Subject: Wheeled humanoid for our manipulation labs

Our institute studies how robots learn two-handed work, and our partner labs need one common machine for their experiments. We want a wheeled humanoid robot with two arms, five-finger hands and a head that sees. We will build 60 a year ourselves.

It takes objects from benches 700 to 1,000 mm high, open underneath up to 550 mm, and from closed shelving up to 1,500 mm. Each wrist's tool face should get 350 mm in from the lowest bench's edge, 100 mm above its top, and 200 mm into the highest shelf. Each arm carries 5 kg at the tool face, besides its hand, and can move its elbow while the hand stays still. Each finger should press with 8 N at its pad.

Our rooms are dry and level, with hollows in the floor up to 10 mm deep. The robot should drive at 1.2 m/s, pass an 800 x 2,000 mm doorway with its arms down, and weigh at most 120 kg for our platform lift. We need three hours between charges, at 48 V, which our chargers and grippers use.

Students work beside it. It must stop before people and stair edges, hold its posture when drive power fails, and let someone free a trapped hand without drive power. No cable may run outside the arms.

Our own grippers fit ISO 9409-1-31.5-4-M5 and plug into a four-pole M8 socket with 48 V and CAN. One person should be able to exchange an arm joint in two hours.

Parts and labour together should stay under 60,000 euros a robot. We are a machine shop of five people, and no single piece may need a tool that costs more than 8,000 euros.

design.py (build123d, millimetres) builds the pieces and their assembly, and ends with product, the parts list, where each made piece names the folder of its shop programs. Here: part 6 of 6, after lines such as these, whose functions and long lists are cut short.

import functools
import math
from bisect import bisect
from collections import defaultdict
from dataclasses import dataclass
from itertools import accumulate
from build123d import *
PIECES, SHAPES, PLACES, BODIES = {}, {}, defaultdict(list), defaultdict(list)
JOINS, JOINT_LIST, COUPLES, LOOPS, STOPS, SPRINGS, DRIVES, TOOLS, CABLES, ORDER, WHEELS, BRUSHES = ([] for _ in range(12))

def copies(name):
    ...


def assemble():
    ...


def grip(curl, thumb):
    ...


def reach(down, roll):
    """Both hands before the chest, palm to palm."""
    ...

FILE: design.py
def describe():
    return {
        "name": "Wheeled dual-arm humanoid with lift column",
        "yearly": 60,
        "pieces": PIECES,
        "bodies": dict(BODIES),
        "joins": JOINS,  # between metals, glue is retaining compound
        "joints": JOINT_LIST,
        "stops": STOPS,  # the arms, hands and neck are limited by their controllers
        "loops": LOOPS,
        "springs": SPRINGS,
        "couples": COUPLES,
        "bends": [[brush, "Tongue-1"] for brush in BRUSHES],
        "rolls": {"along": [0, -1, 0], "wheels": WHEELS},  # it also turns on the spot, by its two drive wheels
        "drives": DRIVES,
        "tools": TOOLS,
        # The 7 mm leads between battery, contactors and distribution board are single cores of 10 mm2, with a return of their own.
        # Every other lead holds all the cores of its circuit, supply and return, and ends in a plug at a socket of its own; it is drawn as one bare cable
        # 48 V, 60 A: battery, fuse, main switch, then the distribution board's two rails, with a fuse at each outlet; the controllers keep their sum under 60 A.
        #   Unswitched rail: both converters (7.5 A each), the trunk's logic core (5 A) and the arms' brakes (3 A), so that safety relay, computers and encoders run with the contactors open.
        #   The dock's contacts (2.5 mm2, 15 A) are dead until the base controller, once docked, closes the charging relay.
        #   The charging socket (2.5 mm2, 15 A) needs no relay: with the main switch on, a hand charger wakes a flat battery, and feeds the controllers and the brakes' release meanwhile.
        #   Rail behind the contactors: three servo drives (20 A each; orange leads with phases, brake and encoder to both wheel motors and the lift servo), the trunk and the brake chopper (30 A each).
        # Trunk, to the torso's power board: a power cable of 2 x 4 mm2 (30 A), and a data cable with three CAN pairs, two Ethernet links, unswitched 48 V and each arm's brake feed.
        #   Each arm has a 15 A fuse (720 W) and XT30 plugs (15 A, 30 A peak); all seven joints at rated torque and full speed at once would take 23 A, which its controller allows for 2 s.
        #   Its harness of loose cores runs from driver board to driver board. In A1 to A6 it passes a grommet in the board and a glide bush in the tube, and a slack turn on the flange takes up the joint's travel.
        #   A7 has a slip ring, fed by its board's tool outlet behind a 2 A fuse; from there a lead of 0.25 mm2 goes to the M8 socket (3 A) in the tool flange, where the hand plugs in.
        #   A driver board feeds its motor's three phases, switches its brake, and reads both encoder rings and the thermistor; torque is worked out from the current, which it measures both ways.
        #   It keeps the count of whole turns in an EEPROM while the brake is shut, which A7 needs. A TVS array at each of its two bus plugs guards the CAN pair.
        #   A palm board makes 12 V, 3 A for five finger actuators and the thumb servo.
        # 24 V, 3 A from the power board's switched side: both neck servos and the eyes. 12 V, 3 A from its logic core: chest camera, light bar, tower sensor, tower fan and beacon.
        # 24 V, 8 A converter: arm controllers, safety relay with its scanners and cliff sensors, the servo drives' logic and brakes, fans, base controller.
        #   The base controller runs the servo drives by one CAN bus, and neck and lights by a second; it feeds light strips and loudspeaker, and reads the limit sensors.
        # 12 V, 16 A converter: computer, with the antenna, and network switch, which feeds the front and rear obstacle cameras and has a port each for chest and tower.
        # Both stop buttons, the four scanners and the four cliff sensors each open two channels of the safety relay. All controllers brake their motors at once; 1.5 s later it takes the drives' torque away,
        #   drops the contactors and cuts the brakes' feed, after a stop button until the reset button is pressed. The chopper takes what the motors still give back.
        # The base speeds up and brakes with 0.9 m/s2 at most, and stops from 1.2 m/s in 0.92 m; the cliff sensors see the floor 1.07 m ahead. Until both tool faces are within 50 mm before the shoulders, the drives' safe-speed function holds it to 0.2 m/s;
        #   with one more than 300 mm before them, the base controller keeps it standing.
        # While a release button is held, it opens the brakes of one arm, of the wheels or of the lift, without drive power; the drivers short their motors, so that an arm or the torso only sinks slowly.
        "cables": CABLES,
        "order": ORDER,
        "show": [
            {"move": {"roll": 400, "neck pan": -30, "right A5": 25}, "seconds": 1.3},
            {"move": {"lift": -300, "neck pan": 0, "neck tilt": 15, **reach(25, 0), **grip(5, 0), "right thumb swing": -28, "left thumb swing": -6}, "seconds": 1.9},
            {"move": grip(50, 20), "seconds": 0.7},
            {"move": {"lift": 0, "neck tilt": 0, **reach(5, 15)}, "seconds": 1.3},
            {"move": {"roll": 0, "neck pan": 35}, "seconds": 1},
        ],
        "spec": {"grams": 90000, "volts": 48},
    }


if __name__ == "__main__":
    assemble()
    assembly = Compound(children=[
        *copies("Chassis plate"),  # Chassis plate
        *copies("Long rib"),  # Long rib
        *copies("Cross rib"),  # Cross rib
        *copies("Weld nut M8"),  # Weld nut M8
        *copies("Cable bush 16x7.2"),  # Cable bush 16x7.2
        *copies("Cable bush 10x4.2"),  # Cable bush 10x4.2
        *copies("Swing arm"),  # Swing arm
        *copies("Pivot bush"),  # Pivot bush
        *copies("Damper case"),  # Damper case
        *copies("Damper rod"),  # Damper rod
        *copies("Wheel spring"),  # Wheel spring
        *copies("Spring collar"),  # Spring collar
        *copies("Short damper screw"),  # Short damper screw
        *copies("Washer M6"),  # Washer M6
        *copies("Lock nut M6"),  # Lock nut M6
        *copies("Pivot block"),  # Pivot block
        *copies("Pivot screw"),  # Pivot screw
        *copies("Washer M12"),  # Washer M12
        *copies("Lock nut M12"),  # Lock nut M12
        *copies("Long damper screw"),  # Long damper screw
        *copies("Wheel motor"),  # Wheel motor
        *copies("Drive wheel"),  # Drive wheel
        *copies("Cap screw M5x30"),  # Cap screw M5x30
        *copies("Countersunk screw M5x16"),  # Countersunk screw M5x16
        *copies("Nose"),  # Nose
        *copies("Insert M5x8"),  # Insert M5x8
        *copies("Nose camera"),  # Nose camera
        *copies("Cap screw M4x10"),  # Cap screw M4x10
        *copies("Countersunk screw M5x12"),  # Countersunk screw M5x12
        *copies("Castor plate"),  # Castor plate
        *copies("Castor fork"),  # Castor fork
        *copies("Castor wheels"),  # Castor wheels
        *copies("Castor block"),  # Castor block
        *copies("Cap screw M8x65"),  # Cap screw M8x65
        *copies("Corner sensor"),  # Corner sensor
        *copies("Cap screw M4x8"),  # Cap screw M4x8
        *copies("Cliff sensor"),  # Cliff sensor
        *copies("Cap screw M4x16"),  # Cap screw M4x16
        *copies("Antenna"),  # Antenna
        *copies("Nut M6"),  # Nut M6
        *copies("Computer"),  # Computer
        *copies("Network switch"),  # Network switch
        *copies("Servo drive"),  # Servo drive
        *copies("Arm controller"),  # Arm controller
        *copies("Converter 12 V"),  # Converter 12 V
        *copies("Converter 24 V"),  # Converter 24 V
        *copies("Base controller"),  # Base controller
        *copies("Brake chopper"),  # Brake chopper
        *copies("Fuse holder"),  # Fuse holder
        *copies("Contactor"),  # Contactor
        *copies("Safety relay"),  # Safety relay
        *copies("Safety inputs"),  # Safety inputs
        *copies("Fan"),  # Fan
        *copies("Cap screw M4x20"),  # Cap screw M4x20
        *copies("Battery"),  # Battery
        *copies("Battery strap"),  # Battery strap
        *copies("Strap pad"),  # Strap pad
        *copies("Standoff M4x80"),  # Standoff M4x80
        *copies("Distribution board"),  # Distribution board
        *copies("Spine"),  # Spine
        *copies("Block dowel"),  # Block dowel
        *copies("Block diamond pin"),  # Block diamond pin
        *copies("Rail"),  # Rail
        *copies("Cap screw M5x18"),  # Cap screw M5x18
        *copies("Rail block"),  # Rail block
        *copies("Lift buffer"),  # Lift buffer
        *copies("Cap screw M5x22"),  # Cap screw M5x22
        *copies("Limit sensor"),  # Limit sensor
        *copies("Ball screw"),  # Ball screw
        *copies("Ball nut"),  # Ball nut
        *copies("Nut bracket"),  # Nut bracket
        *copies("Cap screw M5x20"),  # Cap screw M5x20
        *copies("Fixed bearing block"),  # Fixed bearing block
        *copies("Screw bearing outer rings"),  # Screw bearing outer rings
        *copies("Screw bearing inner rings"),  # Screw bearing inner rings
        *copies("Bearing cover"),  # Bearing cover
        *copies("Screw lock nut"),  # Screw lock nut
        *copies("Coupling"),  # Coupling
        *copies("Bearing 6000 outer ring"),  # Bearing 6000 outer ring
        *copies("Bearing 6000 inner ring"),  # Bearing 6000 inner ring
        *copies("Circlip"),  # Circlip
        *copies("Floating bearing block"),  # Floating bearing block
        *copies("Servo plate"),  # Servo plate
        *copies("Lift servo"),  # Lift servo
        *copies("Lift servo shaft"),  # Lift servo shaft
        *copies("Cap screw M6x14"),  # Cap screw M6x14
        *copies("Carriage plate"),  # Carriage plate
        *copies("Cap screw M5x14"),  # Cap screw M5x14
        *copies("Cap screw M6x18"),  # Cap screw M6x18
        *copies("Trunk bracket"),  # Trunk bracket
        *copies("Button screw M4x8"),  # Button screw M4x8
        *copies("Trunk clamp"),  # Trunk clamp
        *copies("Button screw M4x6"),  # Button screw M4x6
        *copies("Chain arm"),  # Chain arm
        *copies("Button screw M4x10"),  # Button screw M4x10
        *copies("Energy chain"),  # Energy chain
        *copies("Energy chain end"),  # Energy chain end
        *copies("Column foot"),  # Column foot
        *copies("Cap screw M8x30"),  # Cap screw M8x30
        *copies("Cap screw M8x28"),  # Cap screw M8x28
        *copies("Skirt"),  # Skirt
        *copies("Side light"),  # Side light
        *copies("Skirt window"),  # Skirt window
        *copies("Cap screw M3x6"),  # Cap screw M3x6
        *copies("Charging contacts"),  # Charging contacts
        *copies("Shell bracket"),  # Shell bracket
        *copies("Button screw M4x12"),  # Button screw M4x12
        *copies("Rear shell"),  # Rear shell
        *copies("Main switch"),  # Main switch
        *copies("Main switch contacts"),  # Main switch contacts
        *copies("Reset button"),  # Reset button
        *copies("Reset button contacts"),  # Reset button contacts
        *copies("Charging socket"),  # Charging socket
        *copies("Charging socket contacts"),  # Charging socket contacts
        *copies("Base shell"),  # Base shell
        *copies("Light strip"),  # Light strip
        *copies("Deck plug 12"),  # Deck plug 12
        *copies("Deck plug 6"),  # Deck plug 6
        *copies("Standoff M4x10"),  # Standoff M4x10
        *copies("Front cover"),  # Front cover
        *copies("Left brush"),  # Left brush
        *copies("Right brush"),  # Right brush
        *copies("Rear cover"),  # Rear cover
        *copies("Front foot cover"),  # Front foot cover
        *copies("Left foot brush"),  # Left foot brush
        *copies("Right foot brush"),  # Right foot brush
        *copies("Loudspeaker"),  # Loudspeaker
        *copies("Rear foot cover"),  # Rear foot cover
        *copies("Button screw M4x16"),  # Button screw M4x16
        *copies("Stop button"),  # Stop button
        *copies("Stop button contacts"),  # Stop button contacts
        *copies("Column cap"),  # Column cap
        *copies("Release button"),  # Release button
        *copies("Release button contacts"),  # Release button contacts
        *copies("Button screw M5x12"),  # Button screw M5x12
        *copies("Tongue"),  # Tongue
        *copies("Cap screw M8x25"),  # Cap screw M8x25
        *copies("Back plate"),  # Back plate
        *copies("Cable bush 32x22"),  # Cable bush 32x22
        *copies("Shoulder plate"),  # Shoulder plate
        *copies("Cap screw M6x25"),  # Cap screw M6x25
        *copies("Rear body"),  # Rear body
        *copies("Cap screw M8x22"),  # Cap screw M8x22
        *copies("Arm root"),  # Arm root
        *copies("Link 1"),  # Link 1
        *copies("Link 2"),  # Link 2
        *copies("Link 3"),  # Link 3
        *copies("Link 4"),  # Link 4
        *copies("Link 5"),  # Link 5
        *copies("Link 6"),  # Link 6
        *copies("Tool flange"),  # Tool flange
        *copies("Key 6x4x18"),  # Key 6x4x18
        *copies("Large output bearing outer ring"),  # Large output bearing outer ring
        *copies("Large output bearing inner ring"),  # Large output bearing inner ring
        *copies("Large output flange"),  # Large output flange
        *copies("Large cable tube"),  # Large cable tube
        *copies("Large gear housing"),  # Large gear housing
        *copies("Cap screw M3x8"),  # Cap screw M3x8
        *copies("Large flexspline"),  # Large flexspline
        *copies("Cap screw M5x10"),  # Cap screw M5x10
        *copies("Large motor shaft"),  # Large motor shaft
        *copies("Large rotor"),  # Large rotor
        *copies("Bearing 6703 outer ring"),  # Bearing 6703 outer ring
        *copies("Bearing 6703 inner ring"),  # Bearing 6703 inner ring
        *copies("Bearing 6705 outer ring"),  # Bearing 6705 outer ring
        *copies("Bearing 6705 inner ring"),  # Bearing 6705 inner ring
        *copies("Large motor housing"),  # Large motor housing
        *copies("Large stator"),  # Large stator
        *copies("Large motor plate"),  # Large motor plate
        *copies("Shaft seal"),  # Shaft seal
        *copies("Large circular spline"),  # Large circular spline
        *copies("Countersunk screw M3x8"),  # Countersunk screw M3x8
        *copies("Large wave generator"),  # Large wave generator
        *copies("Cap screw M2.5x12"),  # Cap screw M2.5x12
        *copies("Large brake body"),  # Large brake body
        *copies("Large brake disc"),  # Large brake disc
        *copies("Bearing 6701 outer ring"),  # Bearing 6701 outer ring
        *copies("Bearing 6701 inner ring"),  # Bearing 6701 inner ring
        *copies("Motor encoder ring"),  # Motor encoder ring
        *copies("Output encoder ring"),  # Output encoder ring
        *copies("Encoder spacer"),  # Encoder spacer
        *copies("Driver board"),  # Driver board
        *copies("Button screw M2.5x22"),  # Button screw M2.5x22
        *copies("Glide bush"),  # Glide bush
        *copies("Cable holder"),  # Cable holder
        *copies("Button screw M3x6"),  # Button screw M3x6
        *copies("Cable grommet"),  # Cable grommet
        *copies("Countersunk screw M3x10"),  # Countersunk screw M3x10
        *copies("Cap screw M6x20"),  # Cap screw M6x20
        *copies("Key 6x4x16"),  # Key 6x4x16
        *copies("Medium output bearing outer ring"),  # Medium output bearing outer ring
        *copies("Medium output bearing inner ring"),  # Medium output bearing inner ring
        *copies("Medium output flange"),  # Medium output flange
        *copies("Countersunk screw M4x12"),  # Countersunk screw M4x12
        *copies("Medium cable tube"),  # Medium cable tube
        *copies("Medium gear housing"),  # Medium gear housing
        *copies("Medium flexspline"),  # Medium flexspline
        *copies("Medium motor shaft"),  # Medium motor shaft
        *copies("Medium rotor"),  # Medium rotor
        *copies("Medium motor housing"),  # Medium motor housing
        *copies("Medium stator"),  # Medium stator
        *copies("Medium motor plate"),  # Medium motor plate
        *copies("Medium circular spline"),  # Medium circular spline
        *copies("Medium wave generator"),  # Medium wave generator
        *copies("Medium brake body"),  # Medium brake body
        *copies("Medium brake disc"),  # Medium brake disc
        *copies("Button screw M2.5x20"),  # Button screw M2.5x20
        *copies("Key 6x4x14"),  # Key 6x4x14
        *copies("Small output bearing outer ring"),  # Small output bearing outer ring
        *copies("Small output bearing inner ring"),  # Small output bearing inner ring
        *copies("Small output flange"),  # Small output flange
        *copies("Small cable tube"),  # Small cable tube
        *copies("Small gear housing"),  # Small gear housing
        *copies("Small flexspline"),  # Small flexspline
        *copies("Small motor shaft"),  # Small motor shaft
        *copies("Small rotor"),  # Small rotor
        *copies("Small motor housing"),  # Small motor housing
        *copies("Small stator"),  # Small stator
        *copies("Small motor plate"),  # Small motor plate
        *copies("Small circular spline"),  # Small circular spline
        *copies("Small wave generator"),  # Small wave generator
        *copies("Small brake body"),  # Small brake body
        *copies("Small brake disc"),  # Small brake disc
        *copies("Button screw M2.5x18"),  # Button screw M2.5x18
        *copies("Wrist socket"),  # Wrist socket
        *copies("Slip ring bush"),  # Slip ring bush
        *copies("Slip ring grommet"),  # Slip ring grommet
        *copies("Slip ring case"),  # Slip ring case
        *copies("Slip ring rotor"),  # Slip ring rotor
        *copies("Link 1 cover"),  # Link 1 cover
        *copies("Cap screw M3x10"),  # Cap screw M3x10
        *copies("Link 2 cover"),  # Link 2 cover
        *copies("Link 3 cover"),  # Link 3 cover
        *copies("Link 4 cover"),  # Link 4 cover
        *copies("Link 5 cover"),  # Link 5 cover
        *copies("Link 6 cover"),  # Link 6 cover
        *copies("Hand plug"),  # Hand plug
        *copies("Hand adapter"),  # Hand adapter
        *copies("Tool dowel"),  # Tool dowel
        *copies("Palm plate"),  # Palm plate
        *copies("Wrist plug"),  # Wrist plug
        *copies("Cable bush 14x12"),  # Cable bush 14x12
        *copies("Cap screw M3x14"),  # Cap screw M3x14
        *copies("Finger base"),  # Finger base
        *copies("First segment"),  # First segment
        *copies("Finger actuator case"),  # Finger actuator case
        *copies("Finger actuator rod"),  # Finger actuator rod
        *copies("Grooved pin 2x8"),  # Grooved pin 2x8
        *copies("Grooved pin 2x14"),  # Grooved pin 2x14
        *copies("Tip fork"),  # Tip fork
        *copies("Fingertip"),  # Fingertip
        *copies("Finger pad"),  # Finger pad
        *copies("Coupling link"),  # Coupling link
        *copies("Link pin"),  # Link pin
        *copies("Button screw M3x12"),  # Button screw M3x12
        *copies("Thumb servo case"),  # Thumb servo case
        *copies("Thumb servo shaft"),  # Thumb servo shaft
        *copies("Button screw M3x10"),  # Button screw M3x10
        *copies("Thumb yoke"),  # Thumb yoke
        *copies("Thumb bush"),  # Thumb bush
        *copies("Thumb base"),  # Thumb base
        *copies("Thumb tip"),  # Thumb tip
        *copies("Thumb pad"),  # Thumb pad
        *copies("Board spacer"),  # Board spacer
        *copies("Palm board"),  # Palm board
        *copies("Left palm shell"),  # Left palm shell
        *copies("Cap screw M3x12"),  # Cap screw M3x12
        *copies("Thumb axle"),  # Thumb axle
        *copies("Set screw M3x5"),  # Set screw M3x5
        *copies("Left back shell"),  # Left back shell
        *copies("Hand button"),  # Hand button
        *copies("Right palm shell"),  # Right palm shell
        *copies("Right back shell"),  # Right back shell
        *copies("Front plate"),  # Front plate
        *copies("Cable bush 14x3"),  # Cable bush 14x3
        *copies("Chest camera"),  # Chest camera
        *copies("Cap screw M4x12"),  # Cap screw M4x12
        *copies("Camera lens"),  # Camera lens
        *copies("Power board"),  # Power board
        *copies("Top plate"),  # Top plate
        *copies("Cable bush 20x14"),  # Cable bush 20x14
        *copies("Neck servo case"),  # Neck servo case
        *copies("Neck servo output"),  # Neck servo output
        *copies("Countersunk screw M3x12"),  # Countersunk screw M3x12
        *copies("Cap screw M5x16"),  # Cap screw M5x16
        *copies("Standoff M4x11"),  # Standoff M4x11
        *copies("Front body"),  # Front body
        *copies("Shield lug"),  # Shield lug
        *copies("Chest shield"),  # Chest shield
        *copies("Light bar"),  # Light bar
        *copies("Shield catch"),  # Shield catch
        *copies("Cap screw M3x16"),  # Cap screw M3x16
        *copies("Neck collar"),  # Neck collar
        *copies("Neck bracket"),  # Neck bracket
        *copies("Cable bush 14x10.5"),  # Cable bush 14x10.5
        *copies("Head bracket"),  # Head bracket
        *copies("Cable bush 14x5.2"),  # Cable bush 14x5.2
        *copies("Head shell"),  # Head shell
        *copies("Ear cap"),  # Ear cap
        *copies("Tower"),  # Tower
        *copies("Insert M3x4"),  # Insert M3x4
        *copies("Pane frame"),  # Pane frame
        *copies("Pane"),  # Pane
        *copies("Beacon ring"),  # Beacon ring
        *copies("Beacon"),  # Beacon
        *copies("Tower fan"),  # Tower fan
        *copies("Cap screw M4x18"),  # Cap screw M4x18
        *copies("Tower cap"),  # Tower cap
        *copies("Tower sensor"),  # Tower sensor
        *copies("Face"),  # Face
        *copies("Insert M4x6"),  # Insert M4x6
        *copies("Eye"),  # Eye
        *copies("Cap screw M4x14"),  # Cap screw M4x14
    ])
    product = describe()
